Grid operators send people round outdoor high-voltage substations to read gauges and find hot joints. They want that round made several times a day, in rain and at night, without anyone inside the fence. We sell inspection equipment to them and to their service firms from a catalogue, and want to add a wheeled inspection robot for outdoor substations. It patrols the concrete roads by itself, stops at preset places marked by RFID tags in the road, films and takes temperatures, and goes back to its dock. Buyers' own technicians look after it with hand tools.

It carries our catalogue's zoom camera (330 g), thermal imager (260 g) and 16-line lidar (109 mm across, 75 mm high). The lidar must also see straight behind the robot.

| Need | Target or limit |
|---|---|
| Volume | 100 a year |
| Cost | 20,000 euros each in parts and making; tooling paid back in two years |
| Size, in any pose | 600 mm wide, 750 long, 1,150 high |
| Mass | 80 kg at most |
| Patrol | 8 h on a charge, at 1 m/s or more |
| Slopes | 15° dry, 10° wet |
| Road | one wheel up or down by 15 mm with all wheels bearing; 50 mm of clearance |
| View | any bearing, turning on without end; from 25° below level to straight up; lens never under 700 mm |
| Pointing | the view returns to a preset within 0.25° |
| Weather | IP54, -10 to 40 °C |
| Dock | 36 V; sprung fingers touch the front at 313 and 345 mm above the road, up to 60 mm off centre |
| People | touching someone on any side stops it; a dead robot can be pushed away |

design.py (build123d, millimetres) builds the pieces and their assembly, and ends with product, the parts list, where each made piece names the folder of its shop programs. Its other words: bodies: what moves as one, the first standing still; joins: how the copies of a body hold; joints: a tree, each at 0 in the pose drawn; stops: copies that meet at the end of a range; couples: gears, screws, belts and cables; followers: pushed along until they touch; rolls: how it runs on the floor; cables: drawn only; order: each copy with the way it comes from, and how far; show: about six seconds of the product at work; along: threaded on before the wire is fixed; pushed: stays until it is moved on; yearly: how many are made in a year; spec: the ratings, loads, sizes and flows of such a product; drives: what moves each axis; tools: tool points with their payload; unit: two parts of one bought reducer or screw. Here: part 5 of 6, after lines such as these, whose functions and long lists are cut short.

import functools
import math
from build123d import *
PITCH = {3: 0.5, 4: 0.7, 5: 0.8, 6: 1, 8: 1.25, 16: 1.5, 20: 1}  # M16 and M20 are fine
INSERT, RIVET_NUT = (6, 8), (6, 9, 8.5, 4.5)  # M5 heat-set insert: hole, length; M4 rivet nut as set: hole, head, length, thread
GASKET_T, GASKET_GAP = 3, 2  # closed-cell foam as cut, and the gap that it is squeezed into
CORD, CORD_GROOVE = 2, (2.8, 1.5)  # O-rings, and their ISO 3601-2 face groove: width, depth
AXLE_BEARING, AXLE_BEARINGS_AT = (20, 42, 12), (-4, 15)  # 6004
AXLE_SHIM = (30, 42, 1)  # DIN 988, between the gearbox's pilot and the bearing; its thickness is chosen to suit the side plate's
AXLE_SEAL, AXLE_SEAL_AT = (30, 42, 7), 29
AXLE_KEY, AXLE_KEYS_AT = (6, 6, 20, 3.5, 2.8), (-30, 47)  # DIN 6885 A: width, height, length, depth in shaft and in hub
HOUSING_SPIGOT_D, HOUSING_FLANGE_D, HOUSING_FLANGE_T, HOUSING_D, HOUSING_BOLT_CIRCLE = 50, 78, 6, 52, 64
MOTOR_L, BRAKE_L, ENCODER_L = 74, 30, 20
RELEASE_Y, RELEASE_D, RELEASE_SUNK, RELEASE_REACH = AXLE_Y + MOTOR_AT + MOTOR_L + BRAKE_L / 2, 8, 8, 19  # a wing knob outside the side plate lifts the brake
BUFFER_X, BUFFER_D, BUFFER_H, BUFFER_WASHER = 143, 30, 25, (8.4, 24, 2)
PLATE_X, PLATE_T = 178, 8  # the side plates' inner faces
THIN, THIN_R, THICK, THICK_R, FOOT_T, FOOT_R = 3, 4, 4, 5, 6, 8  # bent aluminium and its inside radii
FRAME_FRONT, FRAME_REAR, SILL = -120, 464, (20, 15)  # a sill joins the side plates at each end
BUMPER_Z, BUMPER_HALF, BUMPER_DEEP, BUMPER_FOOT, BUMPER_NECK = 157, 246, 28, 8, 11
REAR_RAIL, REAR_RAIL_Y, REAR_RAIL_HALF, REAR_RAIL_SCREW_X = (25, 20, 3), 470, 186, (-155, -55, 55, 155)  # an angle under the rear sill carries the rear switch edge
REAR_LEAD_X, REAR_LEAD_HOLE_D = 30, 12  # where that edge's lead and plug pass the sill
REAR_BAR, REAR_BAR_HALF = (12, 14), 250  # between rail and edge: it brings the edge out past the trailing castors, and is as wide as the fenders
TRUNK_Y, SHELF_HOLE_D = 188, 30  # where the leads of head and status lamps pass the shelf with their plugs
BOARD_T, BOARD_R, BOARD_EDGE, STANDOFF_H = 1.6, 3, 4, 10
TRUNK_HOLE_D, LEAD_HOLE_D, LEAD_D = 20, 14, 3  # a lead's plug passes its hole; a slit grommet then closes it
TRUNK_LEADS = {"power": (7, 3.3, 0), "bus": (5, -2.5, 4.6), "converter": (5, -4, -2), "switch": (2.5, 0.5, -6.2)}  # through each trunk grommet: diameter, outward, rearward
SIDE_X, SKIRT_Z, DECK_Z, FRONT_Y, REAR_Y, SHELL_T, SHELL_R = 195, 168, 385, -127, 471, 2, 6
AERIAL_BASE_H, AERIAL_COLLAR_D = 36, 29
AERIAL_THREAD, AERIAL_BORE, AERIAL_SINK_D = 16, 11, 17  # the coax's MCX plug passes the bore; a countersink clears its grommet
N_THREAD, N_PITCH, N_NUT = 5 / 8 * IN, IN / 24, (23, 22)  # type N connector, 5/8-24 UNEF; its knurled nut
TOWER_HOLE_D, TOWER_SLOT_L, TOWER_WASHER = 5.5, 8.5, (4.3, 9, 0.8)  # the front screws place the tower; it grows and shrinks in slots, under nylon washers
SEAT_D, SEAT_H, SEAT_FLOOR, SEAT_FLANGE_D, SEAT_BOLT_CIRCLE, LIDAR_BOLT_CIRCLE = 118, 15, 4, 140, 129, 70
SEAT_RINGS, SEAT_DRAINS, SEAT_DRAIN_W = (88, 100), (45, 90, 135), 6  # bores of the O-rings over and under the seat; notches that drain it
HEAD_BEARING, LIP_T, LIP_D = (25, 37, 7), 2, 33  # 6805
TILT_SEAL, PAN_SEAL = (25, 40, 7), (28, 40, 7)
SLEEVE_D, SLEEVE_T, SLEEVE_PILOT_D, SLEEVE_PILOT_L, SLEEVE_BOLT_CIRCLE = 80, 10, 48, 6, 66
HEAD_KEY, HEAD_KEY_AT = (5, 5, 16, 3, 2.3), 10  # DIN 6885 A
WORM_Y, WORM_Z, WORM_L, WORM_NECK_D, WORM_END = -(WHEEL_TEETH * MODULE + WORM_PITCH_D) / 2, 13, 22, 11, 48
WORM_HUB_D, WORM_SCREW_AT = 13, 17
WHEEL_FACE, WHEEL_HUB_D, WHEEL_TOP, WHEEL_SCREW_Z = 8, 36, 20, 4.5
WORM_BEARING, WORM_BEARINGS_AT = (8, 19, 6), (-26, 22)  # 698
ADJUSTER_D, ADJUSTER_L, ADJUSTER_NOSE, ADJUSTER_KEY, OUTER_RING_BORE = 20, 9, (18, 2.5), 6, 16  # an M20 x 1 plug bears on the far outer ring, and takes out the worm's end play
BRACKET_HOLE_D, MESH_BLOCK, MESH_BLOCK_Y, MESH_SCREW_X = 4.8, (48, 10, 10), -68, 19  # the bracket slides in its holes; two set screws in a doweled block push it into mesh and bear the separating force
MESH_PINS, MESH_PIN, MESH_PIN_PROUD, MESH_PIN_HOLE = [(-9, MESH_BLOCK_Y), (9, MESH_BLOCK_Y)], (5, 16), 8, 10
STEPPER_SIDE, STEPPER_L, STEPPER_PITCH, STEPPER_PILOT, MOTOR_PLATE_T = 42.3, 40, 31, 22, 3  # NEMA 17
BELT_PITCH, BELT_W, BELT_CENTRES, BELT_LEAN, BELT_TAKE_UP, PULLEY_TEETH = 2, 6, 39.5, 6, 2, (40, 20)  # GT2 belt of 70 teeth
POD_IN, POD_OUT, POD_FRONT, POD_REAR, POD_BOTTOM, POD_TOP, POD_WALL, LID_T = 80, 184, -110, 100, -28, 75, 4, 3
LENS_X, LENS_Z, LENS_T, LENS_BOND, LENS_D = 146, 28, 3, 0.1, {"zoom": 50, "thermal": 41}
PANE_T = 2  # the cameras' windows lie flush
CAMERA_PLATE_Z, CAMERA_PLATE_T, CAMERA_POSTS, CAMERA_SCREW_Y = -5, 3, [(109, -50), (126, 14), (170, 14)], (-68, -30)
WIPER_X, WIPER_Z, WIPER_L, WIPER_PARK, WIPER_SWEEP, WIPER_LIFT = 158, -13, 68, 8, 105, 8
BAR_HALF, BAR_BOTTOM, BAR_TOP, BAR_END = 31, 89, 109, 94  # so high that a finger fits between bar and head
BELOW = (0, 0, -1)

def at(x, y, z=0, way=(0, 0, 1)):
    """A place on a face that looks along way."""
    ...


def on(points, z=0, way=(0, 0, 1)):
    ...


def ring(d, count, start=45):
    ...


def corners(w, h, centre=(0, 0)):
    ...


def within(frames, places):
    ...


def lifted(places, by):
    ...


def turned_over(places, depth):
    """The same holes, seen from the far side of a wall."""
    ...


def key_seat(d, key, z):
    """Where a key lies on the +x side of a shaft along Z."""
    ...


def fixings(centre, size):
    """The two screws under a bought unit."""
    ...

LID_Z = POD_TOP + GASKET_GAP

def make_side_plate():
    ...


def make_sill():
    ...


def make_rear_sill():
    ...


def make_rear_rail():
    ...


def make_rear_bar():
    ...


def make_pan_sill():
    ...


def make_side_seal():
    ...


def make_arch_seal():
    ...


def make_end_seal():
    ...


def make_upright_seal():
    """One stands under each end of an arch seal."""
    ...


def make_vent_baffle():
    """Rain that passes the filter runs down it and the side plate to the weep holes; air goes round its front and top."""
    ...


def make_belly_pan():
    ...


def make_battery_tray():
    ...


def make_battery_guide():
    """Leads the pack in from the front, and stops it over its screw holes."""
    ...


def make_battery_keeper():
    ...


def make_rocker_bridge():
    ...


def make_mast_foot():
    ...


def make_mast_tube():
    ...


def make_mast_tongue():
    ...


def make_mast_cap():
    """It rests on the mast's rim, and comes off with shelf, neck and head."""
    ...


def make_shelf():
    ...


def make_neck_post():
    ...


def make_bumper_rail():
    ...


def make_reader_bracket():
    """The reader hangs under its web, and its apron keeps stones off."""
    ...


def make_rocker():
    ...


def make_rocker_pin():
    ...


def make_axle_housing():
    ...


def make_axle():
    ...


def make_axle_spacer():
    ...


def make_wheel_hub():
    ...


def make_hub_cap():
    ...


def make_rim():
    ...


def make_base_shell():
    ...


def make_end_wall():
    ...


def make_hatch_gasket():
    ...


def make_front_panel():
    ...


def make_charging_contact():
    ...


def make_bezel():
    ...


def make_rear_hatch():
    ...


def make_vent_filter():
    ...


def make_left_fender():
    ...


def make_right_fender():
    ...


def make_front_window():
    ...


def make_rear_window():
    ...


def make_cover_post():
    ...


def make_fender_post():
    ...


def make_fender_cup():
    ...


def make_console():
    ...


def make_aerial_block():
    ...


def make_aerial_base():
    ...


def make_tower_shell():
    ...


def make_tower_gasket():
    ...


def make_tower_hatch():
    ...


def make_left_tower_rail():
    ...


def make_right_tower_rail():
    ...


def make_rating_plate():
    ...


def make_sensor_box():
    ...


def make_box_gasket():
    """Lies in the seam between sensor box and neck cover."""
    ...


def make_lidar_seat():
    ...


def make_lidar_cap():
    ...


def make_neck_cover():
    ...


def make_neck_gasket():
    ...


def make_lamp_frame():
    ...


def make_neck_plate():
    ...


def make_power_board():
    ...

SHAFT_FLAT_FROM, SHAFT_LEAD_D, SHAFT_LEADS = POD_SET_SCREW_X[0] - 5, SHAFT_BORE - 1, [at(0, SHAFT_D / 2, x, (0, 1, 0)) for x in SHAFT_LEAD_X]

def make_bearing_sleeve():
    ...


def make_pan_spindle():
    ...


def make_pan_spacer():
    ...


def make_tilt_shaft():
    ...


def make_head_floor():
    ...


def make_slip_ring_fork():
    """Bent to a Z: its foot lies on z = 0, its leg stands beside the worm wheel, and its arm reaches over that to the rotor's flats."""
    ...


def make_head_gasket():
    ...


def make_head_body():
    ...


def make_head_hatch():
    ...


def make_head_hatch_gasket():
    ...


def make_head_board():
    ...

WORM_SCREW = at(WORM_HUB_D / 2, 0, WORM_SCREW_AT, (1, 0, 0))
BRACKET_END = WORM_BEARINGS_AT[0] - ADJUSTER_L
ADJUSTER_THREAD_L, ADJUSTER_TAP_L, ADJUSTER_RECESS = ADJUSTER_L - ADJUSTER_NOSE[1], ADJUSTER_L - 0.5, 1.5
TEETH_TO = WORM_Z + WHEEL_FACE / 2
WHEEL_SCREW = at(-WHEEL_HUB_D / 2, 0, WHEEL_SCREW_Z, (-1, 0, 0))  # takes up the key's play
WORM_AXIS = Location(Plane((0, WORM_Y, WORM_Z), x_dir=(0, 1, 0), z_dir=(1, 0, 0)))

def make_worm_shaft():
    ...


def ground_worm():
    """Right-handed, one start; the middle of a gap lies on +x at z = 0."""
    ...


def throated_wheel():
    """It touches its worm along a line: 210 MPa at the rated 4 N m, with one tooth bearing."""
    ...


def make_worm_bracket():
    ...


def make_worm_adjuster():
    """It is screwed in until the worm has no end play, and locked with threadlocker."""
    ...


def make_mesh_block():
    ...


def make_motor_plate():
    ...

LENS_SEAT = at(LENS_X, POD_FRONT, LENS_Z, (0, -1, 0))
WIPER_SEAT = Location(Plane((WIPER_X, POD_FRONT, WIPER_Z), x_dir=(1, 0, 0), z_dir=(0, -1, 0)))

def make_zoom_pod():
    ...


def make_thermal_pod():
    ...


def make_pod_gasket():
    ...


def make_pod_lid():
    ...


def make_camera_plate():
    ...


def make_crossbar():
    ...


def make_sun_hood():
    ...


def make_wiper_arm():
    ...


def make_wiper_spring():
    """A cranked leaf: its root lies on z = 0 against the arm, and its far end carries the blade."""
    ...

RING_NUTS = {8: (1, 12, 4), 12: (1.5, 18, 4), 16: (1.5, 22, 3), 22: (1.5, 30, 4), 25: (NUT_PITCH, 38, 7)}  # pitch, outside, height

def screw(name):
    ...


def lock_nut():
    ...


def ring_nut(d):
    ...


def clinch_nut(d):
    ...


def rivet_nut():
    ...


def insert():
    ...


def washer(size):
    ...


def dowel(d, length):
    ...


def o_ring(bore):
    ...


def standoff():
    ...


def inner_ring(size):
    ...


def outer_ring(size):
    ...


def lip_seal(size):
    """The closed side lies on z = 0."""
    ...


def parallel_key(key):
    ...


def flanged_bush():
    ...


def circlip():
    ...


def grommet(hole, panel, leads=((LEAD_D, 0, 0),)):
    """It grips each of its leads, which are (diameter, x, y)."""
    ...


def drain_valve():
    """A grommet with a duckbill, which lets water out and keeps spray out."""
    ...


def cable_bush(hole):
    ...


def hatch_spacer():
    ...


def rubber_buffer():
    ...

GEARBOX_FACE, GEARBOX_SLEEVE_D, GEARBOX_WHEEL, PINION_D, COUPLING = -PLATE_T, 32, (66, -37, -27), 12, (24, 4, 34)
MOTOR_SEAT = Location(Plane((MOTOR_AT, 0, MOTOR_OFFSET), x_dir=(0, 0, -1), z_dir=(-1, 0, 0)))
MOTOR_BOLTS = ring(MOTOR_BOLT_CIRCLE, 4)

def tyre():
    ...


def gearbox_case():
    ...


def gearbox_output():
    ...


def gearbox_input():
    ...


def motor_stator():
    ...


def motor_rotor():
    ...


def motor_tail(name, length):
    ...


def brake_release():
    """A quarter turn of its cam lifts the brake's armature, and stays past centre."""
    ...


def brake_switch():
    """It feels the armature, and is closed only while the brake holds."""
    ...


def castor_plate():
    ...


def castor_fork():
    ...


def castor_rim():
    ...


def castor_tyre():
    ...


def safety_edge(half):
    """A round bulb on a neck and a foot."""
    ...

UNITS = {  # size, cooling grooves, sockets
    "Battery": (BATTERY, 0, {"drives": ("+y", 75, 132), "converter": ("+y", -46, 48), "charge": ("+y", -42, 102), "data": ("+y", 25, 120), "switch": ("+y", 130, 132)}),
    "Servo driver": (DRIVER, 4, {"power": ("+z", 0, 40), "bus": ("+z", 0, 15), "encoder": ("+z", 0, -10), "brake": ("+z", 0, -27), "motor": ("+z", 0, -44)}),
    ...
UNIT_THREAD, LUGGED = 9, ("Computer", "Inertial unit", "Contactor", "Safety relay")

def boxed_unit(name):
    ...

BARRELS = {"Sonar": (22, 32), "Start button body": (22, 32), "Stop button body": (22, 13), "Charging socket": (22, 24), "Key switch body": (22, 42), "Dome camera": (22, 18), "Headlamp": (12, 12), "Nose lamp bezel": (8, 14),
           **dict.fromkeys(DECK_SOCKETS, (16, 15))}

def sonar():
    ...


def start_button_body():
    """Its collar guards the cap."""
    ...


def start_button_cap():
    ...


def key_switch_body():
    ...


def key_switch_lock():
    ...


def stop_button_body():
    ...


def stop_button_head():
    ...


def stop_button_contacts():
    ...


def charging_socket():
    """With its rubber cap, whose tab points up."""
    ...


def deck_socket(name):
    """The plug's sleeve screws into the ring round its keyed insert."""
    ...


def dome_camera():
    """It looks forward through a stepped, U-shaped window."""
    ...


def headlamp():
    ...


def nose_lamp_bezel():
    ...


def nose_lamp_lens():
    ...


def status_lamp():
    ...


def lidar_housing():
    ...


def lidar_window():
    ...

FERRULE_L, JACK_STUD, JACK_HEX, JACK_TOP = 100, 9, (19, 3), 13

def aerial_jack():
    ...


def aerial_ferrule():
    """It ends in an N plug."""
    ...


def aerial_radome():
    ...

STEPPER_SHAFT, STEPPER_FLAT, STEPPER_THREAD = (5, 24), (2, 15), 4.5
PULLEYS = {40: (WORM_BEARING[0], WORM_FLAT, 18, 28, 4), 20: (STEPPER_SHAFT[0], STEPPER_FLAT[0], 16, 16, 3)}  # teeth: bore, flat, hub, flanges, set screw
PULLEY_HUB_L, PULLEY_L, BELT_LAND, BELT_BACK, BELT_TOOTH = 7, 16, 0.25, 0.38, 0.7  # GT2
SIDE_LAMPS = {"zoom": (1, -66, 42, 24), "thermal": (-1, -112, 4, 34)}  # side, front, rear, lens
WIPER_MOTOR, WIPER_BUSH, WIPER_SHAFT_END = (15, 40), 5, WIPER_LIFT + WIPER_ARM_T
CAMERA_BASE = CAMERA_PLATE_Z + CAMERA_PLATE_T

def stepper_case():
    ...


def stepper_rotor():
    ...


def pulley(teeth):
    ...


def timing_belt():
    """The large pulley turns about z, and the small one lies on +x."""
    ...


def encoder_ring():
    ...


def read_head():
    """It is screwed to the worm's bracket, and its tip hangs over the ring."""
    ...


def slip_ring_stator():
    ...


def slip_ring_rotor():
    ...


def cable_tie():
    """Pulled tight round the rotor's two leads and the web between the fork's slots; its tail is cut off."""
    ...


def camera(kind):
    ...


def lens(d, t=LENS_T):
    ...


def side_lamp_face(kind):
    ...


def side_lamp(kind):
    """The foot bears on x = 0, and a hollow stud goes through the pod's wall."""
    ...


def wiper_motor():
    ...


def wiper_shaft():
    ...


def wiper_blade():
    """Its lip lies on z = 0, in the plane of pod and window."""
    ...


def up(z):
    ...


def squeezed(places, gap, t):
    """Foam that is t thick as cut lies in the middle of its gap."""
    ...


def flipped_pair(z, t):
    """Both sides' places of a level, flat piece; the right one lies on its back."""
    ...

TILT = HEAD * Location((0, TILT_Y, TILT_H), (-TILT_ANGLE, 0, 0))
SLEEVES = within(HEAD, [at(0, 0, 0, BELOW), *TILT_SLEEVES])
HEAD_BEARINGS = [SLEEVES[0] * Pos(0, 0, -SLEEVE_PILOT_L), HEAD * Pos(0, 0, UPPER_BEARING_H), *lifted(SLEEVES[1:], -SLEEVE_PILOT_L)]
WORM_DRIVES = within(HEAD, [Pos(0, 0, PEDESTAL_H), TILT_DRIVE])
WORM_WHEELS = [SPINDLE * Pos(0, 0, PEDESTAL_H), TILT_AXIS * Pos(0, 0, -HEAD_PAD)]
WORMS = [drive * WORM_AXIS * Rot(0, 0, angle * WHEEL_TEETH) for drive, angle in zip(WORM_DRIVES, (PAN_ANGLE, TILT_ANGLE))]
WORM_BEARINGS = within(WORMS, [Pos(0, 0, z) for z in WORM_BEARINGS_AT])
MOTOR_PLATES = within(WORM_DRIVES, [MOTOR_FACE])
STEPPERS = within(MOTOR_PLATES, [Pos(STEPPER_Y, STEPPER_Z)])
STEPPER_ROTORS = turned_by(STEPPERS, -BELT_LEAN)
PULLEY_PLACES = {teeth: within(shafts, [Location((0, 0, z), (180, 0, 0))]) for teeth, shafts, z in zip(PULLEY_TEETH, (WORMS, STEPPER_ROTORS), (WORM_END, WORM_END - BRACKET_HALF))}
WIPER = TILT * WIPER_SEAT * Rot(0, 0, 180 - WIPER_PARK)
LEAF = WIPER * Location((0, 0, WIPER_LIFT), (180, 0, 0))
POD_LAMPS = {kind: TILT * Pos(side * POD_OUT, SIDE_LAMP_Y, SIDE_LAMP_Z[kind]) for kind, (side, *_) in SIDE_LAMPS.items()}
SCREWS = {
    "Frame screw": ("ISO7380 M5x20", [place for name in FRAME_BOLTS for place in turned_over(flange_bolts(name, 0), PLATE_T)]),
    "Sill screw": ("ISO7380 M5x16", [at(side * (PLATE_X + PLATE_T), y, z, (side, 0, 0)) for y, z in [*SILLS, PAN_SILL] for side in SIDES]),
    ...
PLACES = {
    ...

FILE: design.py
    "Bearing sleeve": SLEEVES, "Head bearing inner ring": HEAD_BEARINGS, "Head bearing outer ring": HEAD_BEARINGS, "Pan seal": turned_over(SLEEVES[:1], -SLEEVE_T), "Tilt seal": turned_over(SLEEVES[1:], -SLEEVE_T),
    "Worm wheel": WORM_WHEELS, "Wheel key": [wheel * key_seat(HEAD_BEARING[0], HEAD_KEY, z) for wheel, z in zip(WORM_WHEELS, (HEAD_KEY_AT - 1, HEAD_KEY_AT))],
    "Encoder ring": lifted(WORM_WHEELS, TEETH_TO), "Read head": WORM_DRIVES, "Mesh pin": within(WORM_DRIVES, on(MESH_PINS, MESH_PIN_PROUD - MESH_PIN[1])),
    "Mesh block": within(WORM_DRIVES, [Pos(0, MESH_BLOCK_Y)]), "Worm adjuster": within(WORM_DRIVES, lifted([WORM_AXIS], BRACKET_END)), "Worm shaft": WORMS,
    "Worm bracket": WORM_DRIVES, "Worm": WORMS, "Worm bearing inner ring": WORM_BEARINGS, "Worm bearing outer ring": WORM_BEARINGS, "Motor plate": MOTOR_PLATES,
    "Stepper case": STEPPERS, "Stepper rotor": STEPPER_ROTORS, "Worm pulley": PULLEY_PLACES[40], "Motor pulley": PULLEY_PLACES[20],
    "Timing belt": within(WORM_DRIVES, [WORM_AXIS * Location((0, 0, WORM_END - (PULLEY_HUB_L + PULLEY_L) / 2), (0, 0, 90 + BELT_LEAN))]),
    # Pods
    "Thermal pod": [TILT], "Zoom pod": [TILT], "Pod gasket": squeezed(within(TILT, flipped_pair(POD_TOP, GASKET_GAP)), GASKET_GAP, GASKET_T),
    "Pod lid": within(TILT, flipped_pair(LID_Z, LID_T)), "Camera plate": within(TILT, flipped_pair(CAMERA_PLATE_Z, CAMERA_PLATE_T)),
    "Thermal imager": [TILT * Pos(-LENS_X)], "Zoom camera": [TILT * Pos(LENS_X)],
    "Thermal window": lifted([TILT * Pos(-2 * LENS_X) * LENS_SEAT], -PANE_T), "Zoom window": lifted([TILT * LENS_SEAT], -PANE_T),
    "Fill lamp housing": [POD_LAMPS["thermal"]], "Fill lamp lens": lifted([POD_LAMPS["thermal"] * side_lamp_face("thermal")], -LENS_T - 1),
    "Infrared lamp housing": [POD_LAMPS["zoom"]], "Infrared lamp lens": lifted([POD_LAMPS["zoom"] * side_lamp_face("zoom")], -LENS_T - 1),
    "Wiper motor case": [TILT * WIPER_SEAT], "Wiper motor shaft": [WIPER], "Wiper arm": lifted([WIPER], WIPER_LIFT), "Wiper spring": [LEAF], "Wiper blade": [WIPER],
    "Crossbar": [TILT], "Sun hood": lifted([TILT], BAR_TOP),
    **{name: places for name, (_, places) in SCREWS.items()},
}


def copies(name, piece=None):
    piece = piece or screw(SCREWS[name][0])
    return [place * piece for place in PLACES[name]]


if __name__ == "__main__":
    assembly = Compound(children=[
        *copies("Side plate", make_side_plate()),  # Side plate
        *copies("Belly pan", make_belly_pan()),  # Belly pan
        *copies("Battery tray", make_battery_tray()),  # Battery tray
        *copies("Rocker bridge", make_rocker_bridge()),  # Rocker bridge
        *copies("Mast foot", make_mast_foot()),  # Mast foot
        *copies("Mast tube", make_mast_tube()),  # Mast tube
        *copies("Mast cap", make_mast_cap()),  # Mast cap
        *copies("Mast tongue", make_mast_tongue()),  # Mast tongue
        *copies("Shelf", make_shelf()),  # Shelf
        *copies("Neck post", make_neck_post()),  # Neck post
        *copies("Tray nut", clinch_nut(6)),  # Tray nut
        *copies("Rail nut", clinch_nut(5)),  # Rail nut
        *copies("Frame nut", clinch_nut(5)),  # Frame nut
        *copies("Guide nut", clinch_nut(4)),  # Guide nut
        *copies("Bridge nut", clinch_nut(4)),  # Bridge nut
        *copies("Battery guide", make_battery_guide()),  # Battery guide
        *copies("Battery keeper", make_battery_keeper()),  # Battery keeper
        *copies("Sill", make_sill()),  # Sill
        *copies("Rear sill", make_rear_sill()),  # Rear sill
        *copies("Pan sill", make_pan_sill()),  # Pan sill
        *copies("Side seal", make_side_seal()),  # Side seal
        *copies("End seal", make_end_seal()),  # End seal
        *copies("Arch seal", make_arch_seal()),  # Arch seal
        *copies("Upright seal", make_upright_seal()),  # Upright seal
        *copies("Vent baffle", make_vent_baffle()),  # Vent baffle
        *copies("Trunk grommet", grommet(TRUNK_HOLE_D, THIN, TRUNK_LEADS.values())),  # Trunk grommet
        *copies("Tray grommet", grommet(LEAD_HOLE_D, THIN)),  # Tray grommet
        *copies("Lamp grommet", grommet(LEAD_HOLE_D, SHELL_T)),  # Lamp grommet
        *copies("Release grommet", grommet(LEAD_HOLE_D, PLATE_T, [(RELEASE_D, 0, 0)])),  # Release grommet
        *copies("Drain valve", drain_valve()),  # Drain valve
        *copies("Shelf bush", cable_bush(SHELF_HOLE_D)),  # Shelf bush
        *copies("Bumper rail", make_bumper_rail()),  # Bumper rail
        *copies("Safety edge", safety_edge(BUMPER_HALF)),  # Safety edge
        *copies("Rear rail", make_rear_rail()),  # Rear rail
        *copies("Rear bar", make_rear_bar()),  # Rear bar
        *copies("Rear safety edge", safety_edge(REAR_BAR_HALF)),  # Rear safety edge
        *copies("Sill grommet", grommet(REAR_LEAD_HOLE_D, SILL[1] + REAR_RAIL[2])),  # Sill grommet
        *copies("Reader bracket", make_reader_bracket()),  # Reader bracket
        *copies("Tag reader", boxed_unit("Tag reader")),  # Tag reader
        *copies("Axle housing", make_axle_housing()),  # Axle housing
        *copies("Axle", make_axle()),  # Axle
        *copies("Wheel hub", make_wheel_hub()),  # Wheel hub
        *copies("Rim", make_rim()),  # Rim
        *copies("Tyre", tyre()),  # Tyre
        *copies("Gearbox case", gearbox_case()),  # Gearbox case
        *copies("Gearbox output", gearbox_output()),  # Gearbox output
        *copies("Gearbox input", gearbox_input()),  # Gearbox input
        *copies("Motor stator", motor_stator()),  # Motor stator
        *copies("Motor rotor", motor_rotor()),  # Motor rotor
        *copies("Motor brake", motor_tail("brake", BRAKE_L)),  # Motor brake
        *copies("Motor encoder", motor_tail("encoder", ENCODER_L)),  # Motor encoder
        *copies("Brake release", brake_release()),  # Brake release
        *copies("Brake switch", brake_switch()),  # Brake switch
        *copies("Axle bearing inner ring", inner_ring(AXLE_BEARING)),  # Axle bearing inner ring
        *copies("Axle bearing outer ring", outer_ring(AXLE_BEARING)),  # Axle bearing outer ring
        *copies("Axle spacer", make_axle_spacer()),  # Axle spacer
        *copies("Axle shim", washer(AXLE_SHIM)),  # Axle shim
        *copies("Axle seal", lip_seal(AXLE_SEAL)),  # Axle seal
        *copies("Axle key", parallel_key(AXLE_KEY)),  # Axle key
        *copies("Hub cap", make_hub_cap()),  # Hub cap
        *copies("Rocker", make_rocker()),  # Rocker
        *copies("Rocker pin", make_rocker_pin()),  # Rocker pin
        *copies("Circlip", circlip()),  # Circlip
        *copies("Rocker bush", flanged_bush()),  # Rocker bush
        *copies("Rubber buffer", rubber_buffer()),  # Rubber buffer
        *copies("Buffer washer", washer(BUFFER_WASHER)),  # Buffer washer
        *copies("Lock nut", lock_nut()),  # Lock nut
        *copies("Castor plate", castor_plate()),  # Castor plate
        *copies("Castor fork", castor_fork()),  # Castor fork
        *copies("Castor rim", castor_rim()),  # Castor rim
        *copies("Castor tyre", castor_tyre()),  # Castor tyre
        *copies("Battery", boxed_unit("Battery")),  # Battery
        *copies("Servo driver", boxed_unit("Servo driver")),  # Servo driver
        *copies("Converter", boxed_unit("Converter")),  # Converter
        *copies("Contactor", boxed_unit("Contactor")),  # Contactor
        *copies("Safety relay", boxed_unit("Safety relay")),  # Safety relay
        *copies("Standoff", standoff()),  # Standoff
        *copies("Power board", make_power_board()),  # Power board
        *copies("Computer", boxed_unit("Computer")),  # Computer
        *copies("Radio", boxed_unit("Radio")),  # Radio
        *copies("Inertial unit", boxed_unit("Inertial unit")),  # Inertial unit
        *copies("Head socket", deck_socket("Head socket")),  # Head socket
        *copies("Lidar socket", deck_socket("Lidar socket")),  # Lidar socket
        *copies("Socket nut", ring_nut(16)),  # Socket nut
        *copies("Base shell", make_base_shell()),  # Base shell
        *copies("End wall", make_end_wall()),  # End wall
        *copies("Front panel", make_front_panel()),  # Front panel
        *copies("Rear hatch", make_rear_hatch()),  # Rear hatch
        *copies("Hatch gasket", make_hatch_gasket()),  # Hatch gasket
        *copies("Hatch spacer", hatch_spacer()),  # Hatch spacer
        *copies("Vent filter", make_vent_filter()),  # Vent filter
        *copies("Charging contact", make_charging_contact()),  # Charging contact
        *copies("Bezel", make_bezel()),  # Bezel
        *copies("Sonar", sonar()),  # Sonar
        *copies("Start button body", start_button_body()),  # Start button body
        *copies("Start button cap", start_button_cap()),  # Start button cap
        *copies("Right fender", make_right_fender()),  # Right fender
        *copies("Left fender", make_left_fender()),  # Left fender
        *copies("Cover post", make_cover_post()),  # Cover post
        *copies("Cover insert", insert()),  # Cover insert
        *copies("Fender post", make_fender_post()),  # Fender post
        *copies("Fender cup", make_fender_cup()),  # Fender cup
        *copies("Headlamp", headlamp()),  # Headlamp
        *copies("Front window", make_front_window()),  # Front window
        *copies("Rear window", make_rear_window()),  # Rear window
        *copies("Console", make_console()),  # Console
        *copies("Stop button body", stop_button_body()),  # Stop button body
        *copies("Stop button head", stop_button_head()),  # Stop button head
        *copies("Stop button contacts", stop_button_contacts()),  # Stop button contacts
        *copies("Charging socket", charging_socket()),  # Charging socket
        *copies("Key switch body", key_switch_body()),  # Key switch body
        *copies("Key switch lock", key_switch_lock()),  # Key switch lock
        *copies("Aerial block", make_aerial_block()),  # Aerial block
        *copies("Aerial base", make_aerial_base()),  # Aerial base
        *copies("Aerial jack", aerial_jack()),  # Aerial jack
        *copies("Aerial ferrule", aerial_ferrule()),  # Aerial ferrule
        *copies("Aerial radome", aerial_radome()),  # Aerial radome
        *copies("Panel nut", ring_nut(22)),  # Panel nut
        *copies("Lamp nut", ring_nut(12)),  # Lamp nut
        *copies("Small nut", ring_nut(8)),  # Small nut
        *copies("Right tower rail", make_right_tower_rail()),  # Right tower rail
        *copies("Left tower rail", make_left_tower_rail()),  # Left tower rail
        *copies("Tower shell", make_tower_shell()),  # Tower shell
        *copies("Tower washer", washer(TOWER_WASHER)),  # Tower washer
        *copies("Tower nut", rivet_nut()),  # Tower nut
        *copies("Tower gasket", make_tower_gasket()),  # Tower gasket
        *copies("Tower hatch", make_tower_hatch()),  # Tower hatch
        *copies("Rating plate", make_rating_plate()),  # Rating plate
        *copies("Sensor box", make_sensor_box()),  # Sensor box
        *copies("Neck cover", make_neck_cover()),  # Neck cover
        *copies("Box gasket", make_box_gasket()),  # Box gasket
        *copies("Neck gasket", make_neck_gasket()),  # Neck gasket
        *copies("Dome camera", dome_camera()),  # Dome camera
        *copies("Nose lamp bezel", nose_lamp_bezel()),  # Nose lamp bezel
        *copies("Nose lamp lens", nose_lamp_lens()),  # Nose lamp lens
        *copies("Lamp frame", make_lamp_frame()),  # Lamp frame
        *copies("Status lamp", status_lamp()),  # Status lamp
        *copies("Lidar seat", make_lidar_seat()),  # Lidar seat
        *copies("Lidar O-ring", o_ring(SEAT_RINGS[0])),  # Lidar O-ring
        *copies("Seat O-ring", o_ring(SEAT_RINGS[1])),  # Seat O-ring
        *copies("Lidar housing", lidar_housing()),  # Lidar housing
        *copies("Lidar window", lidar_window()),  # Lidar window
        *copies("Lidar cap", make_lidar_cap()),  # Lidar cap
        *copies("Neck plate", make_neck_plate()),  # Neck plate
        *copies("Pan spindle", make_pan_spindle()),  # Pan spindle
        *copies("Pan spacer", make_pan_spacer()),  # Pan spacer
        *copies("Spindle nut", ring_nut(25)),  # Spindle nut
        *copies("Slip ring stator", slip_ring_stator()),  # Slip ring stator
        *copies("Slip ring rotor", slip_ring_rotor()),  # Slip ring rotor
        *copies("Slip ring fork", make_slip_ring_fork()),  # Slip ring fork
        *copies("Cable tie", cable_tie()),  # Cable tie
        *copies("Head floor", make_head_floor()),  # Head floor
        *copies("Head gasket", make_head_gasket()),  # Head gasket
        *copies("Head body", make_head_body()),  # Head body
        *copies("Head hatch", make_head_hatch()),  # Head hatch
        *copies("Head hatch gasket", make_head_hatch_gasket()),  # Head hatch gasket
        *copies("Head hatch spacer", hatch_spacer()),  # Head hatch spacer
        *copies("Head board", make_head_board()),  # Head board
        *copies("Tilt shaft", make_tilt_shaft()),  # Tilt shaft
        *copies("Shaft bush", cable_bush(SHAFT_LEAD_D)),  # Shaft bush
        *copies("Bearing sleeve", make_bearing_sleeve()),  # Bearing sleeve
        *copies("Head bearing inner ring", inner_ring(HEAD_BEARING)),  # Head bearing inner ring
        *copies("Head bearing outer ring", outer_ring(HEAD_BEARING)),  # Head bearing outer ring
        *copies("Pan seal", lip_seal(PAN_SEAL)),  # Pan seal
        *copies("Tilt seal", lip_seal(TILT_SEAL)),  # Tilt seal
        *copies("Worm wheel", throated_wheel()),  # Worm wheel
        *copies("Wheel key", parallel_key(HEAD_KEY)),  # Wheel key
        *copies("Encoder ring", encoder_ring()),  # Encoder ring
        *copies("Read head", read_head()),  # Read head
        *copies("Mesh pin", dowel(*MESH_PIN)),  # Mesh pin
        *copies("Mesh block", make_mesh_block()),  # Mesh block
        *copies("Worm bracket", make_worm_bracket()),  # Worm bracket
        *copies("Worm adjuster", make_worm_adjuster()),  # Worm adjuster
        *copies("Worm shaft", make_worm_shaft()),  # Worm shaft
        *copies("Worm", ground_worm()),  # Worm
        *copies("Worm bearing inner ring", inner_ring(WORM_BEARING)),  # Worm bearing inner ring
        *copies("Worm bearing outer ring", outer_ring(WORM_BEARING)),  # Worm bearing outer ring
        *copies("Motor plate", make_motor_plate()),  # Motor plate
        *copies("Stepper case", stepper_case()),  # Stepper case
        *copies("Stepper rotor", stepper_rotor()),  # Stepper rotor
        *copies("Worm pulley", pulley(40)),  # Worm pulley
        *copies("Motor pulley", pulley(20)),  # Motor pulley
        *copies("Timing belt", timing_belt()),  # Timing belt
        *copies("Thermal pod", make_thermal_pod()),  # Thermal pod
        *copies("Zoom pod", make_zoom_pod()),  # Zoom pod
        *copies("Pod gasket", make_pod_gasket()),  # Pod gasket
        *copies("Pod lid", make_pod_lid()),  # Pod lid
        *copies("Camera plate", make_camera_plate()),  # Camera plate
        *copies("Thermal imager", camera("thermal")),  # Thermal imager
        *copies("Zoom camera", camera("zoom")),  # Zoom camera
        *copies("Thermal window", lens(LENS_D["thermal"], PANE_T)),  # Thermal window
        *copies("Zoom window", lens(LENS_D["zoom"], PANE_T)),  # Zoom window
        *copies("Fill lamp housing", side_lamp("thermal")),  # Fill lamp housing
        *copies("Fill lamp lens", lens(SIDE_LAMPS["thermal"][3])),  # Fill lamp lens
        *copies("Infrared lamp housing", side_lamp("zoom")),  # Infrared lamp housing
        *copies("Infrared lamp lens", lens(SIDE_LAMPS["zoom"][3])),  # Infrared lamp lens
        *copies("Wiper motor case", wiper_motor()),  # Wiper motor case
        *copies("Wiper motor shaft", wiper_shaft()),  # Wiper motor shaft
        *copies("Wiper arm", make_wiper_arm()),  # Wiper arm
        *copies("Wiper spring", make_wiper_spring()),  # Wiper spring
        *copies("Wiper blade", wiper_blade()),  # Wiper blade
        *copies("Crossbar", make_crossbar()),  # Crossbar
        *copies("Sun hood", make_sun_hood()),  # Sun hood
        *copies("Frame screw"),  # Frame screw
        *copies("Sill screw"),  # Sill screw
        *copies("Pan screw"),  # Pan screw
        *copies("Unit screw"),  # Unit screw
        *copies("Foot screw"),  # Foot screw
        *copies("Bridge screw"),  # Bridge screw
        *copies("Radio screw"),  # Radio screw
        *copies("Guide screw"),  # Guide screw
        *copies("Housing screw"),  # Housing screw
        *copies("Motor screw"),  # Motor screw
        *copies("Hub screw"),  # Hub screw
        *copies("Wheel screw"),  # Wheel screw
        *copies("Castor screw"),  # Castor screw
        *copies("Battery screw"),  # Battery screw
        *copies("Keeper screw"),  # Keeper screw
        *copies("Board screw"),  # Board screw
        *copies("Cover screw"),  # Cover screw
        *copies("Fender screw"),  # Fender screw
        *copies("Fender set screw"),  # Fender set screw
        *copies("Rail screw"),  # Rail screw
        *copies("Panel screw"),  # Panel screw
        *copies("Hatch screw"),  # Hatch screw
        *copies("Tower hatch screw"),  # Tower hatch screw
        *copies("Head hatch screw"),  # Head hatch screw
        *copies("Contact screw"),  # Contact screw
        *copies("Terminal screw"),  # Terminal screw
        *copies("Bumper screw"),  # Bumper screw
        *copies("Bracket screw"),  # Bracket screw
        *copies("Rear rail screw"),  # Rear rail screw
        *copies("Rear bar screw"),  # Rear bar screw
        *copies("Tower screw"),  # Tower screw
        *copies("Tongue screw"),  # Tongue screw
        *copies("Shelf screw"),  # Shelf screw
        *copies("Post screw"),  # Post screw
        *copies("Box screw"),  # Box screw
        *copies("Seat screw"),  # Seat screw
        *copies("Lidar screw"),  # Lidar screw
        *copies("Neck screw"),  # Neck screw
        *copies("Spindle screw"),  # Spindle screw
        *copies("Sleeve screw"),  # Sleeve screw
        *copies("Pan drive screw"),  # Pan drive screw
        *copies("Tilt drive screw"),  # Tilt drive screw
        *copies("Floor screw"),  # Floor screw
        *copies("Stepper screw"),  # Stepper screw
        *copies("Motor plate screw"),  # Motor plate screw
        *copies("Thrust screw"),  # Thrust screw
        *copies("Sensor screw"),  # Sensor screw
        *copies("Mesh screw"),  # Mesh screw
        *copies("Worm set screw"),  # Worm set screw
        *copies("Slip ring screw"),  # Slip ring screw
        *copies("Fork screw"),  # Fork screw
        *copies("Wheel set screw"),  # Wheel set screw
        *copies("Worm pulley screw"),  # Worm pulley screw
        *copies("Motor pulley screw"),  # Motor pulley screw
        *copies("Pod set screw"),  # Pod set screw
        *copies("Camera screw"),  # Camera screw
        *copies("Camera plate screw"),  # Camera plate screw
        *copies("Lid screw"),  # Lid screw
        *copies("Crossbar screw"),  # Crossbar screw
        *copies("Wiper set screw"),  # Wiper set screw
        *copies("Spring screw"),  # Spring screw
        *copies("Hood screw"),  # Hood screw
    ])

def each(name, *numbers):
    """The names of a piece's copies: those numbered, or all."""
    return [f"{name}-{k}" for k in numbers or range(1, len(PLACES[name]) + 1)]


def every(*names):
    return [copy for name in names for copy in each(name)]


def share(k, *names, of=2):
    """The copies that belong to the k-th of several like assemblies."""
    return [copy for name in names for count in [len(PLACES[name]) // of] for copy in each(name)[(k - 1) * count:k * count]]


def place_of(copy):
    name, number = copy.rsplit("-", 1)
    return PLACES[name][int(number) - 1]


def spot(place, x=0, y=0, z=0):
    return [round(v, 3) for v in (place * Pos(x, y, z)).position]


def heading(place, way=(0, 0, 1)):
    return [round(v, 6) for v in (place * Pos(way)).position - place.position]


def made(material, finish, *names):
    return {name: {"folder": name.lower().replace(" ", "_"), "material": material, "finish": finish} for name in names}


def unit(sold_as, *parts):
    """Each part is (name, material, finish, grams, threads ...)."""
    return {name: {"bought": sold_as, "material": material, "finish": finish, "grams": grams, **({"threads": sum(threads, [])} if threads else {})} for name, material, finish, grams, *threads in parts}


def thread(places, d, length, male=False, pitch=None):
    return [{"male": male, "d": d, "pitch": pitch or PITCH[d], "from": spot(place), "to": spot(place, z=-length)} for place in places]


def barrel(name):
    d, length = BARRELS[name]
    return thread([Pos()], d, length, True, RING_NUTS[d][0])


def electric(name, sold_as, finish, grams):
    threads = [] if name in LUGGED else [thread(on(fixings((0, 0), UNITS[name][0]), 0, BELOW), 4, UNIT_THREAD)]
    return unit(sold_as, (name, "PC" if "plastic" in finish else "aluminium", finish, grams, *threads))


WHITE, BLACK, BLUE = "white paint", "black paint", "#1558b8 plastic"
PIECES = {
    **made("aluminium 6061-T6", BLACK, "Side plate", "Sill", "Rear sill", "Pan sill", "Bumper rail", "Rear bar"),
    **made("aluminium 6063-T6", BLACK, "Rear rail"),
    **made("aluminium 5052-H32", BLACK, "Belly pan", "Battery tray", "Rocker bridge"),
    **made("aluminium 5052-H32", "aluminium", "Mast foot", "Mast cap", "Vent baffle", "Camera plate", "Slip ring fork"),
    **made("aluminium 6063-T6", "aluminium", "Mast tube"),
    **made("aluminium 6061-T6", "aluminium", "Shelf", "Neck post", "Axle housing", "Axle spacer", "Aerial block", "Left tower rail", "Right tower rail", "Pan spacer", "Worm bracket", "Motor plate",
           "Mast tongue", "Battery keeper", "Fender cup", "Mesh block"),
    **made("aluminium 6061-T6", WHITE, "Hub cap", "Aerial base", "Lidar seat", "Neck plate", "Bearing sleeve", "Head floor", "Crossbar"),
    **made("aluminium 5052-H32", WHITE, "Base shell", "End wall", "Rear hatch", "Head hatch", "Pod lid", "Sun hood"),
    **made("aluminium 5052-H32", "#2a6cb0 paint", "Rating plate"),
    **made("aluminium A356", WHITE, "Rim", "Head body", "Zoom pod", "Thermal pod"),
    **made("mild steel S235", BLACK, "Rocker"),
    **made("steel DC01", "#a89a58 zinc steel", "Reader bracket"),
    **made("stainless steel 303", "stainless steel", "Rocker pin", "Wheel hub", "Pan spindle", "Tilt shaft", "Worm shaft"),
    **made("steel C45", "blackened steel", "Axle"),
    **made("stainless spring steel 301", "stainless steel", "Wiper spring"),
    **made("brass C360", "brass", "Worm adjuster"),
    **made("copper", "#7d7468 nickel", "Charging contact"),
    **made("ABS", WHITE, "Left fender", "Right fender", "Console", "Tower shell", "Tower hatch", "Front panel"),
    **made("ABS", "white plastic", "Cover post", "Fender post"),
    **made("acetal (POM)", "white plastic", "Bezel", "Battery guide"),
    **made("ASA", WHITE, "Sensor box", "Neck cover", "Lidar cap"),
    **made("aluminium 6061-T6", "black aluminium", "Wiper arm"),
    **made("acrylic", "#556070 plastic", "Front window", "Rear window"),
    **made("acrylic", BLUE, "Lamp frame"),
    **made("foam", "light grey foam", "Hatch gasket", "Tower gasket", "Head gasket", "Head hatch gasket", "Pod gasket"),  # closed-cell EPDM
    **made("foam", "white foam", "Box gasket", "Neck gasket"),  # closed-cell EPDM, self-adhesive
    **made("foam", "black foam", "Side seal", "Arch seal", "Upright seal", "End seal"),  # closed-cell EPDM, self-adhesive
    **made("foam", "#566278 foam", "Vent filter"),
    **made("FR4", "green", "Power board", "Head board"),
    **{name: {"bought": standard, "finish": "stainless steel"} for name, (standard, _) in SCREWS.items()},
    **{f"{name} bearing {part} ring": {"bought": f"BEARING {number}"} for name, number in (("Axle", 6004), ("Head", 6805), ("Worm", 698)) for part in ("inner", "outer")},
    "Tray nut": {"bought": "CLINCH M6"}, "Rail nut": {"bought": "CLINCH M5"}, "Frame nut": {"bought": "CLINCH M5"}, "Guide nut": {"bought": "CLINCH M4"}, "Bridge nut": {"bought": "CLINCH M4"}, "Lock nut": {"bought": "ISO7040 M8"},
    "Cover insert": {"bought": "INSERT M5x8"}, "Tower washer": {"bought": "NYLON M4"}, "Mesh pin": {"bought": "ISO2338 5x16", "finish": "stainless steel"},
    **{name: {"bought": f"ORING {bore}x{CORD}"} for name, bore in zip(("Lidar O-ring", "Seat O-ring"), SEAT_RINGS)},
    **unit("blind rivet nut M4, flat head, sheet 0.5-3, aluminium", ("Tower nut", "aluminium", "aluminium", 0.5, thread(up(RIVET_NUT[3] - RIVET_NUT[2]), 4, RIVET_NUT[3]))),
    **{name: piece for name, d, sold_as, material, grams in [("Panel nut", 22, "slotted ring nut", "brass", 10), ("Lamp nut", 12, "slotted ring nut", "brass", 4), ("Small nut", 8, "slotted round panel nut", "brass", 2),
                                                             ("Socket nut", 16, "slotted ring nut", "brass", 4), ("Spindle nut", 25, "shaft lock nut KM5", "steel", 30)]
       for pitch, _, high in [RING_NUTS[d]] for piece in unit(f"{sold_as} M{d}x{pitch}", (name, material, material, grams, thread(up(high), d, high, pitch=pitch))).values()},
    **unit("brass board pillar M3 x 10, male and female", ("Standoff", "brass", "brass", 2, thread(up(0), 3, 6, True), thread(up(STANDOFF_H), 3, 7))),
    **unit("rotary shaft seal 30 x 42 x 7, type A, nbr", ("Axle seal", "rubber", "black rubber", 11)),
    **unit("rotary shaft seal 28 x 40 x 7, type A, nbr", ("Pan seal", "rubber", "black rubber", 10)),
    **unit("rotary shaft seal 25 x 40 x 7, type A, nbr", ("Tilt seal", "rubber", "black rubber", 11)),
    **unit("parallel key DIN6885 A 6 x 6 x 20, steel C45", ("Axle key", "steel C45", "steel", 5)),
    **unit("parallel key DIN6885 A 5 x 5 x 16, steel C45", ("Wheel key", "steel C45", "steel", 3)),
    **unit("shim ring 30 x 42 x 1, steel, DIN 988", ("Axle shim", "steel", "steel", 5)),
    # Worm and wheel are a gear maker's stock pair, as a throat takes the worm's own hob, and its flanks a thread grinder
    **unit("stock worm, module 1, one start, right hand, pitch diameter 16, bore 8, hardened and ground", ("Worm", "alloy steel 42CrMo4", "ground steel", 32, thread([WORM_SCREW], 3, (WORM_HUB_D - WORM_BEARING[0]) / 2))),
    **unit("stock worm wheel, module 1, 60 teeth, throated, centre distance 38, bronze, finished bore 25 with keyway", ("Worm wheel", "phosphor bronze", "bronze", 220, thread([WHEEL_SCREW], 4, (WHEEL_HUB_D - HEAD_BEARING[0]) / 2))),
    **unit("flanged plain bush 12 x 14 x 9, flange 20, plastic", ("Rocker bush", "acetal (POM)", "dark grey plastic", 1)),
    "Circlip": {"bought": "shaft circlip DIN 471 12 x 1, groove 11.5 x 1.1", "material": "spring steel", "finish": "blackened steel", "grams": 0.5, "flexible": True},
    **unit("rubber buffer 30 x 25 M8, one stud 20 mm", ("Rubber buffer", "rubber", "black rubber", 38, thread(up(20), 8, 20, True))),
    **unit("plain washer 8.4 x 24 x 2, steel", ("Buffer washer", "steel", "steel", 6)),
    **unit("slit push-in EPDM grommet for a 14 mm hole, bore 3, 2 mm panel", ("Lamp grommet", "rubber", "black rubber", 1)),
    **unit("slit push-in EPDM grommet for a 14 mm hole, bore 3, 3 mm panel", ("Tray grommet", "rubber", "black rubber", 1.2)),
    **unit("slit push-in EPDM cable plug for a 12 mm hole, bore 3, 18 mm wall", ("Sill grommet", "rubber", "black rubber", 2.4)),
    **unit("push-in EPDM grommet for a 14 mm hole, bore 8, 8 mm panel", ("Release grommet", "rubber", "black rubber", 1.5)),
    **unit("push-in EPDM duckbill drain for an 8 mm hole, 3 mm panel", ("Drain valve", "rubber", "black rubber", 0.5)),
    **unit("slit push-in EPDM grommet for four cables, 20 mm hole, 3 mm panel", ("Trunk grommet", "rubber", "black rubber", 2)),
    **unit("nylon push-in cable bush for a 30 mm hole, bore 27", ("Shelf bush", "PA6", "black plastic", 1.1)),
    **unit("slit nylon push-in cable bush for a 13 mm hole, bore 10", ("Shaft bush", "PA6", "black plastic", 0.4)),
    **unit("round aluminium spacer for M3, 6 x 2", ("Hatch spacer", "aluminium", "aluminium", 0.1)),
    **unit("round stainless spacer for M3, 6 x 2", ("Head hatch spacer", "stainless steel 303", "stainless steel", 0.3)),
    **unit("solid rubber tyre 254 x 56, stretch-on, bore 171, for a 176 rim", ("Tyre", "rubber", "black rubber", 1350)),
    **unit("swivel castor, top plate 100 x 85, 150 x 38 rubber, 130 kg", ("Castor plate", "zinc steel", BLACK, 310), ("Castor fork", "zinc steel", BLACK, 480), ("Castor rim", "PA6", "white plastic", 190), ("Castor tyre", "rubber", "black rubber", 280)),
    **unit("right-angle hypoid gearbox 30:1, 40 N m, hollow output 20, for a 60 mm servo flange",
           ("Gearbox case", "aluminium", BLACK, 820, thread(on(ring(HOUSING_BOLT_CIRCLE, 4), GEARBOX_FACE), 6, 14), thread(within(turned_over([MOTOR_SEAT], 0), on(MOTOR_BOLTS)), 5, 12)),
           ("Gearbox output", "steel", "steel", 440), ("Gearbox input", "steel", "steel", 130)),
    **unit("brushless servo motor 36 V 200 W, 0.64 N m at 3000 rpm, 60 mm flange, with 24 V 7 W spring brake of 0.5 N m, its hand release and armature switch, and 2500-line encoder",
           ("Motor stator", "steel", BLACK, 720), ("Motor rotor", "steel", "steel", 260), ("Motor brake", "steel", BLACK, 330), ("Brake release", "steel", BLACK, 30), ("Brake switch", "PA6", "black plastic", 6), ("Motor encoder", "aluminium", "black plastic", 70)),
    **unit("safety switch edge 16 x 28 x 492, EPDM, 8k2 end resistor, two-core lead", ("Safety edge", "rubber", "black rubber", 170)),
    **unit("safety switch edge 16 x 28 x 500, EPDM, 8k2 end resistor, two-core lead", ("Rear safety edge", "rubber", "black rubber", 173)),
    **unit("lithium iron phosphate battery pack 36 V 50 Ah with protection board, 100 W heater fed from the charge port before a cold charge, thermistor, current and charge gauge on CAN, remote on-off, outputs fused at 40 A and 10 A, and handle, sealed case IP65", ("Battery", "aluminium", "dark grey paint", 17000)),
    **electric("Servo driver", "servo driver 20-60 V, 10 A, 20 A peak, CAN, with 24 V logic and brake supplies, brake output, two-channel safe torque off and an enable for each direction", "dark grey paint", 340),
    **electric("Converter", "DC-DC converter 18-75 V to 24 V 240 W", "aluminium", 420),
    **electric("Contactor", "DC contactor 48 V 50 A with precharge and mirror contact, coil 24 V 3 W", "black plastic", 210),
    **electric("Safety relay", "configurable safety relay 24 V 2 W for a stop button and two switch edges, with feedback loop, two reset inputs, three instant contacts 6 A and four with 0.8 s off-delay", "yellow plastic", 220),
    **electric("Computer", "passively cooled computer 24 V 35 W with CAN, five M8 Ethernet ports (two with PoE), USB and 12 V inputs and outputs", "dark grey paint", 1600),
    **electric("Radio", "wireless bridge 5.8 GHz, PoE 6 W, SMA socket", "grey paint", 260),
    **electric("Inertial unit", "inertial measuring unit 5 V 0.5 W, USB", "red paint", 45),
    **electric("Tag reader", "RFID floor tag reader 12 V 1 W, RS485", "black plastic", 60),
    **unit("ultrasonic range sensor M22, 12 V 0.3 W, IP67", ("Sonar", "PA6", "light grey plastic", 22, barrel("Sonar"))),
    **unit("lit momentary push button 22 mm with guard collar, blue, 24 V, 1 NO", ("Start button body", "PA6", "white plastic", 20, barrel("Start button body")), ("Start button cap", "PC", BLUE, 3)),
    **unit("emergency stop button 22 mm, 40 mm head, twist release, 2 NC", ("Stop button body", "PA6", "black plastic", 14, barrel("Stop button body")), ("Stop button head", "PA6", "red plastic", 14), ("Stop button contacts", "PA6", "grey plastic", 28)),
    **unit("key switch 22 mm, off and on, key comes out in both, 48 V 1 A, IP65", ("Key switch body", "PA6", "black plastic", 32, barrel("Key switch body")), ("Key switch lock", "zinc", "chrome", 22)),
    **unit("charging socket M22 with cap, 3 poles, 48 V 15 A, IP67", ("Charging socket", "PA6", "black plastic", 24, barrel("Charging socket"))),
    **unit("M12 bulkhead socket with a potted lead, 8 poles, A-coded, body M16 x 1.5, 30 V 2 A", ("Head socket", "brass", "nickel", 21, barrel("Head socket"))),
    **unit("M12 bulkhead socket with a potted lead, 4 poles, A-coded, body M16 x 1.5, 4 A", ("Lidar socket", "brass", "nickel", 21, barrel("Lidar socket"))),
    **unit("mini dome camera 44 mm, PoE 2 W, IP66", ("Dome camera", "PC", "black plastic", 70, barrel("Dome camera"))),
    **unit("LED flood lamp 48 x 40, 24 V 3 W, IP67", ("Headlamp", "PC", "black plastic", 16, barrel("Headlamp"))),
    **unit("LED pilot lamp 8 mm, 12 V 0.3 W, IP67", ("Nose lamp bezel", "aluminium", "#28508c paint", 3, barrel("Nose lamp bezel")), ("Nose lamp lens", "PC", "white plastic", 1)),
    **unit("flat LED light panel 69 x 57, 12 V 1 W", ("Status lamp", "acrylic", "#dfe3e6 plastic", 8)),
    **unit("16-line lidar 109 x 75, 9-32 V 12 W, IP67, with an M12 supply lead and an M8 Ethernet lead", ("Lidar housing", "aluminium", "#33373f paint", 800, thread(on(ring(LIDAR_BOLT_CIRCLE, 3, 90), 0, BELOW), 4, UNIT_THREAD)), ("Lidar window", "PC", "#08142c plastic", 60)),
    **unit("omnidirectional aerial 5.8 GHz, 20 x 350, N plug", ("Aerial ferrule", "aluminium", "stainless steel", 85, thread(up(JACK_TOP), N_THREAD, 8, pitch=N_PITCH)), ("Aerial radome", "PVC", "#66727e plastic", 75)),
    **unit("N panel jack with M16 x 1.5 body and a snap-on MCX socket behind, IP67", ("Aerial jack", "brass", "nickel", 35, thread(up(0), AERIAL_THREAD, JACK_STUD, True), thread(up(JACK_TOP), N_THREAD, 9, True, N_PITCH))),
    **unit("hybrid stepper motor 42 mm with socket, 24 V 1.5 A, 0.42 N m", ("Stepper case", "laminated steel", BLACK, 215, thread(on(corners(STEPPER_PITCH, STEPPER_PITCH)), 3, STEPPER_THREAD)), ("Stepper rotor", "steel", "ground steel", 65)),
    **{name: piece for name, teeth, grams in (("Worm pulley", 40, 15), ("Motor pulley", 20, 5)) for bore, _, hub, _, d in [PULLEYS[teeth]]
       for piece in unit(f"timing pulley GT2, {teeth} teeth, 6 mm belt, bore {bore}", (name, "aluminium 6061", "aluminium", grams, thread([at(hub / 2, 0, PULLEY_HUB_L / 2, (1, 0, 0))], d, (hub - bore) / 2))).values()},
    "Timing belt": {"bought": "timing belt round-tooth 2 mm, 6 wide, endless, 140 long, 70 teeth", "material": "rubber", "finish": "black rubber", "grams": 1.1, "flexible": True},
    **unit("absolute magnetic code ring 36 x 53 x 2", ("Encoder ring", "stainless steel 430", "black steel", 15)),
    **unit("read head of an absolute ring encoder, 16 bit, SSI, gap 0.3 to 1.1, 5 V 0.2 W", ("Read head", "PA6", "black plastic", 6)),
    **unit("capsule slip ring 16 mm, 18 ways, 2 A each, with pairs for two 100 Mbit Ethernet links, two drive flats on its rotor, and plugs on its leads", ("Slip ring stator", "aluminium", "black aluminium", 12), ("Slip ring rotor", "PC", "black plastic", 6)),
    "Cable tie": {"bought": "cable tie 2.5 x 100, nylon, 80 N", "material": "pa66", "finish": "natural white nylon", "grams": 0.3, "flexible": True},
    **unit("zoom block camera 30x, 12 V 5 W, Ethernet", ("Zoom camera", "aluminium", BLACK, 330, thread(on([(0, y) for y in CAMERA_SCREW_Y], CAMERA_BASE, BELOW), 4, UNIT_THREAD))),
    **unit("thermal imager core 640 x 512 with 25 mm lens, 12 V 3 W, Ethernet", ("Thermal imager", "aluminium", BLACK, 260, thread(on([(0, y) for y in CAMERA_SCREW_Y], CAMERA_BASE, BELOW), 4, UNIT_THREAD))),
    **unit("coated glass window 50 x 2", ("Zoom window", "glass", "#0c1226 plastic", 10)),
    **unit("coated germanium window 41 x 2", ("Thermal window", "glass", "#143a5c plastic", 14)),
    **{name: piece for lamp, sold_as, colour, side in (("Fill lamp", "LED spot lamp 40 mm, 24 V 6 W, IP66", "#a9c4e8 plastic", -1), ("Infrared lamp", "infrared spot lamp 40 mm, 24 V 4 W, IP66", "#182038 plastic", 1))
       for name, piece in unit(sold_as, (f"{lamp} housing", "aluminium", WHITE, 190, thread([at(0, 0, 0, (side, 0, 0))], 12, POD_WALL + 7.5, True, RING_NUTS[12][0])), (f"{lamp} lens", "glass", colour, 5)).items()},
    **unit("sealed oscillating wiper gear motor 15 mm, 24 V 2 W, 105 degree sweep, with park switch", ("Wiper motor case", "steel", "black steel", 34, thread(up(WIPER_BUSH), 8, WIPER_BUSH + POD_WALL, True, RING_NUTS[8][0])), ("Wiper motor shaft", "stainless steel 303", "stainless steel", 2)),
    **unit("wiper rubber 51 long, silicone, with steel spine", ("Wiper blade", "rubber", "black rubber", 2)),
}
PIECES["Aerial base"]["threads"] = thread(up(-2.5), AERIAL_THREAD, 6.5, True) + thread(up(AERIAL_BASE_H), AERIAL_THREAD, 12)
PIECES["Aerial block"]["threads"] = thread(up(0), AERIAL_THREAD, 11.5)
PIECES["Worm adjuster"]["threads"] = thread(up(ADJUSTER_THREAD_L), ADJUSTER_D, ADJUSTER_THREAD_L, True)
PIECES["Worm bracket"]["threads"] = thread(turned_over([WORM_AXIS], -BRACKET_END), ADJUSTER_D, ADJUSTER_TAP_L)
PIECES["Wiper spring"]["flexible"] = True
PIECES["Tower screw"]["finish"] = "black stainless steel"

HANDS, AXES = {1: "right", 2: "left"}, {1: "pan", 2: "tilt"}
WORM_DRIVE_FIXED = ["Worm bracket", "Worm adjuster", "Worm bearing outer ring", "Motor plate", "Motor plate screw", "Thrust screw", "Stepper case", "Stepper screw", "Timing belt", "Read head", "Sensor screw", "Mesh pin", "Mesh block", "Mesh screw"]
BODIES = {
    "chassis": every("Side plate"),
    **{f"{hand} wheel": share(k, "Axle", "Axle bearing inner ring", "Axle spacer", "Axle key", "Wheel hub", "Hub cap", "Hub screw", "Rim", "Wheel screw", "Tyre", "Gearbox output") for k, hand in HANDS.items()},
    **{f"{hand} motor": share(k, "Motor rotor", "Gearbox input") for k, hand in HANDS.items()},
    **{f"{hand} brake release": each("Brake release", k) for k, hand in HANDS.items()},
    "rocker": every("Rocker", "Rocker bush", "Castor plate", "Castor screw") + each("Lock nut")[:-2],
    **{f"{hand} fork": each("Castor fork", k) for k, hand in HANDS.items()},
    **{f"{hand} castor": share(k, "Castor rim", "Castor tyre") for k, hand in HANDS.items()},
    "stop button": each("Stop button head"), "start button": each("Start button cap"), "key": each("Key switch lock"), "slip ring": each("Slip ring rotor"),
    "head": every("Head floor", "Head gasket", "Head body", "Head board", "Bearing sleeve", "Sleeve screw", "Head bearing outer ring", "Pan seal", "Tilt seal", "Pan drive screw", "Tilt drive screw", "Floor screw",
                  "Head hatch", "Head hatch gasket", "Head hatch spacer", "Head hatch screw", "Slip ring fork", "Fork screw", "Cable tie", *WORM_DRIVE_FIXED) + share(2, "Board screw"),
    **{f"{axis} worm": share(k, "Worm shaft", "Worm", "Worm set screw", "Worm bearing inner ring", "Worm pulley", "Worm pulley screw") for k, axis in AXES.items()},
    **{f"{axis} motor": share(k, "Stepper rotor", "Motor pulley", "Motor pulley screw") for k, axis in AXES.items()},
    "pods": every("Tilt shaft", "Shaft bush", "Thermal pod", "Zoom pod", "Pod set screw", "Pod gasket", "Pod lid", "Lid screw", "Camera plate", "Camera plate screw", "Camera screw", "Thermal imager", "Zoom camera", "Thermal window", "Zoom window",
                  "Fill lamp housing", "Fill lamp lens", "Infrared lamp housing", "Infrared lamp lens", "Wiper motor case", "Crossbar", "Crossbar screw", "Sun hood", "Hood screw")
    + share(2, "Head bearing inner ring", "Worm wheel", "Wheel key", "Wheel set screw", "Encoder ring", "Lamp nut") + each("Small nut", 3),
    "wiper": every("Wiper motor shaft", "Wiper arm", "Wiper spring", "Spring screw", "Wiper blade", "Wiper set screw"),
}


def joined(how, pieces, hosts):
    """Shares the pieces evenly among their hosts."""
    return [[piece, hosts[k * len(hosts) // len(pieces)], how] for k, piece in enumerate(pieces)]


BOTH_FENDERS, BOTH_PODS = every("Right fender", "Left fender"), every("Thermal pod", "Zoom pod")
FRAME_NUTS = {member: [f"Frame nut-{k}" for k in numbers] for member, numbers in (("Battery tray", range(1, 7)), ("Rocker bridge", range(7, 11)), ("Mast foot", range(11, 17)))}
JOINS = [
    *[join for member, nuts in FRAME_NUTS.items() for join in joined("press", nuts, each(member))], *joined("press", each("Hatch spacer"), each("Hatch gasket")),
    *joined("press", each("Lamp grommet"), each("Base shell")), *joined("press", each("Tray grommet"), each("Battery tray")),
    *joined("press", each("Release grommet"), each("Side plate")), *joined("press", each("Drain valve"), each("Belly pan")), *joined("press", each("Sill grommet"), each("Rear sill")),
    *joined("press", each("Shelf bush"), each("Shelf")), *joined("press", each("Shaft bush"), each("Tilt shaft")), *joined("press", each("Trunk grommet"), 2 * every("Battery tray", "Belly pan")),
    *[join for name in ("Side seal", "Arch seal", "Upright seal", "Vent baffle") for join in joined("glue", each(name), each("Side plate"))], *joined("glue", each("End seal"), every("Sill", "Rear sill")),
    *joined("glue", every("Box gasket", "Neck gasket"), each("Neck cover")), *joined("crimp", each("Tower nut"), each("Tower shell")), *joined("press", each("Head hatch spacer"), each("Head hatch gasket")),
    *joined("weld", every("Mast foot", "Mast cap"), every("Mast tube", "Mast tongue")), *joined("weld", each("End wall"), each("Base shell")),
    *joined("press", every("Tray nut", "Guide nut"), each("Battery tray")), *joined("press", each("Rail nut"), each("Mast foot")), *joined("press", each("Bridge nut"), each("Rocker bridge")), *joined("press", each("Rocker bush"), each("Rocker")),
    *joined("press", each("Axle seal"), each("Axle housing")), *joined("press", every("Pan seal", "Tilt seal"), each("Bearing sleeve")), *joined("glue", each("Tyre"), each("Rim")),
    *joined("press", each("Head bearing outer ring", 2), each("Head floor")), *joined("press", each("Mesh pin"), every("Head floor", "Head body")), *joined("press", each("Mesh pin", 1, 3), each("Mesh block")),
    *joined("glue", each("Fender post"), BOTH_FENDERS), *joined("glue", each("Cover post"), each("Console")), *joined("press", each("Cover insert"), each("Cover post")),
    *joined("glue", each("Front window"), BOTH_FENDERS), *joined("glue", each("Rear window"), BOTH_FENDERS), *joined("glue", each("Vent filter"), each("Base shell")),
    *joined("glue", every("Safety edge", "Rear safety edge"), every("Bumper rail", "Rear bar")), *joined("glue", each("Rating plate"), each("Tower shell")), *joined("glue", every("Lamp frame", "Status lamp"), each("Neck cover")),
    *joined("glue", each("Lidar cap"), each("Lidar housing")), *joined("glue", each("Encoder ring"), each("Worm wheel")), *joined("tie", each("Cable tie"), each("Slip ring fork")),
    *joined("glue", every("Thermal window", "Zoom window"), BOTH_PODS), *joined("glue", each("Wiper blade"), each("Wiper spring")),
]


def hinge(name, parent, place, way=(0, 0, 1), moves=None, **more):
    return {"name": name, "type": "hinge", "on": parent, "moves": moves or name, "at": spot(place), "axis": heading(place, way), **more}
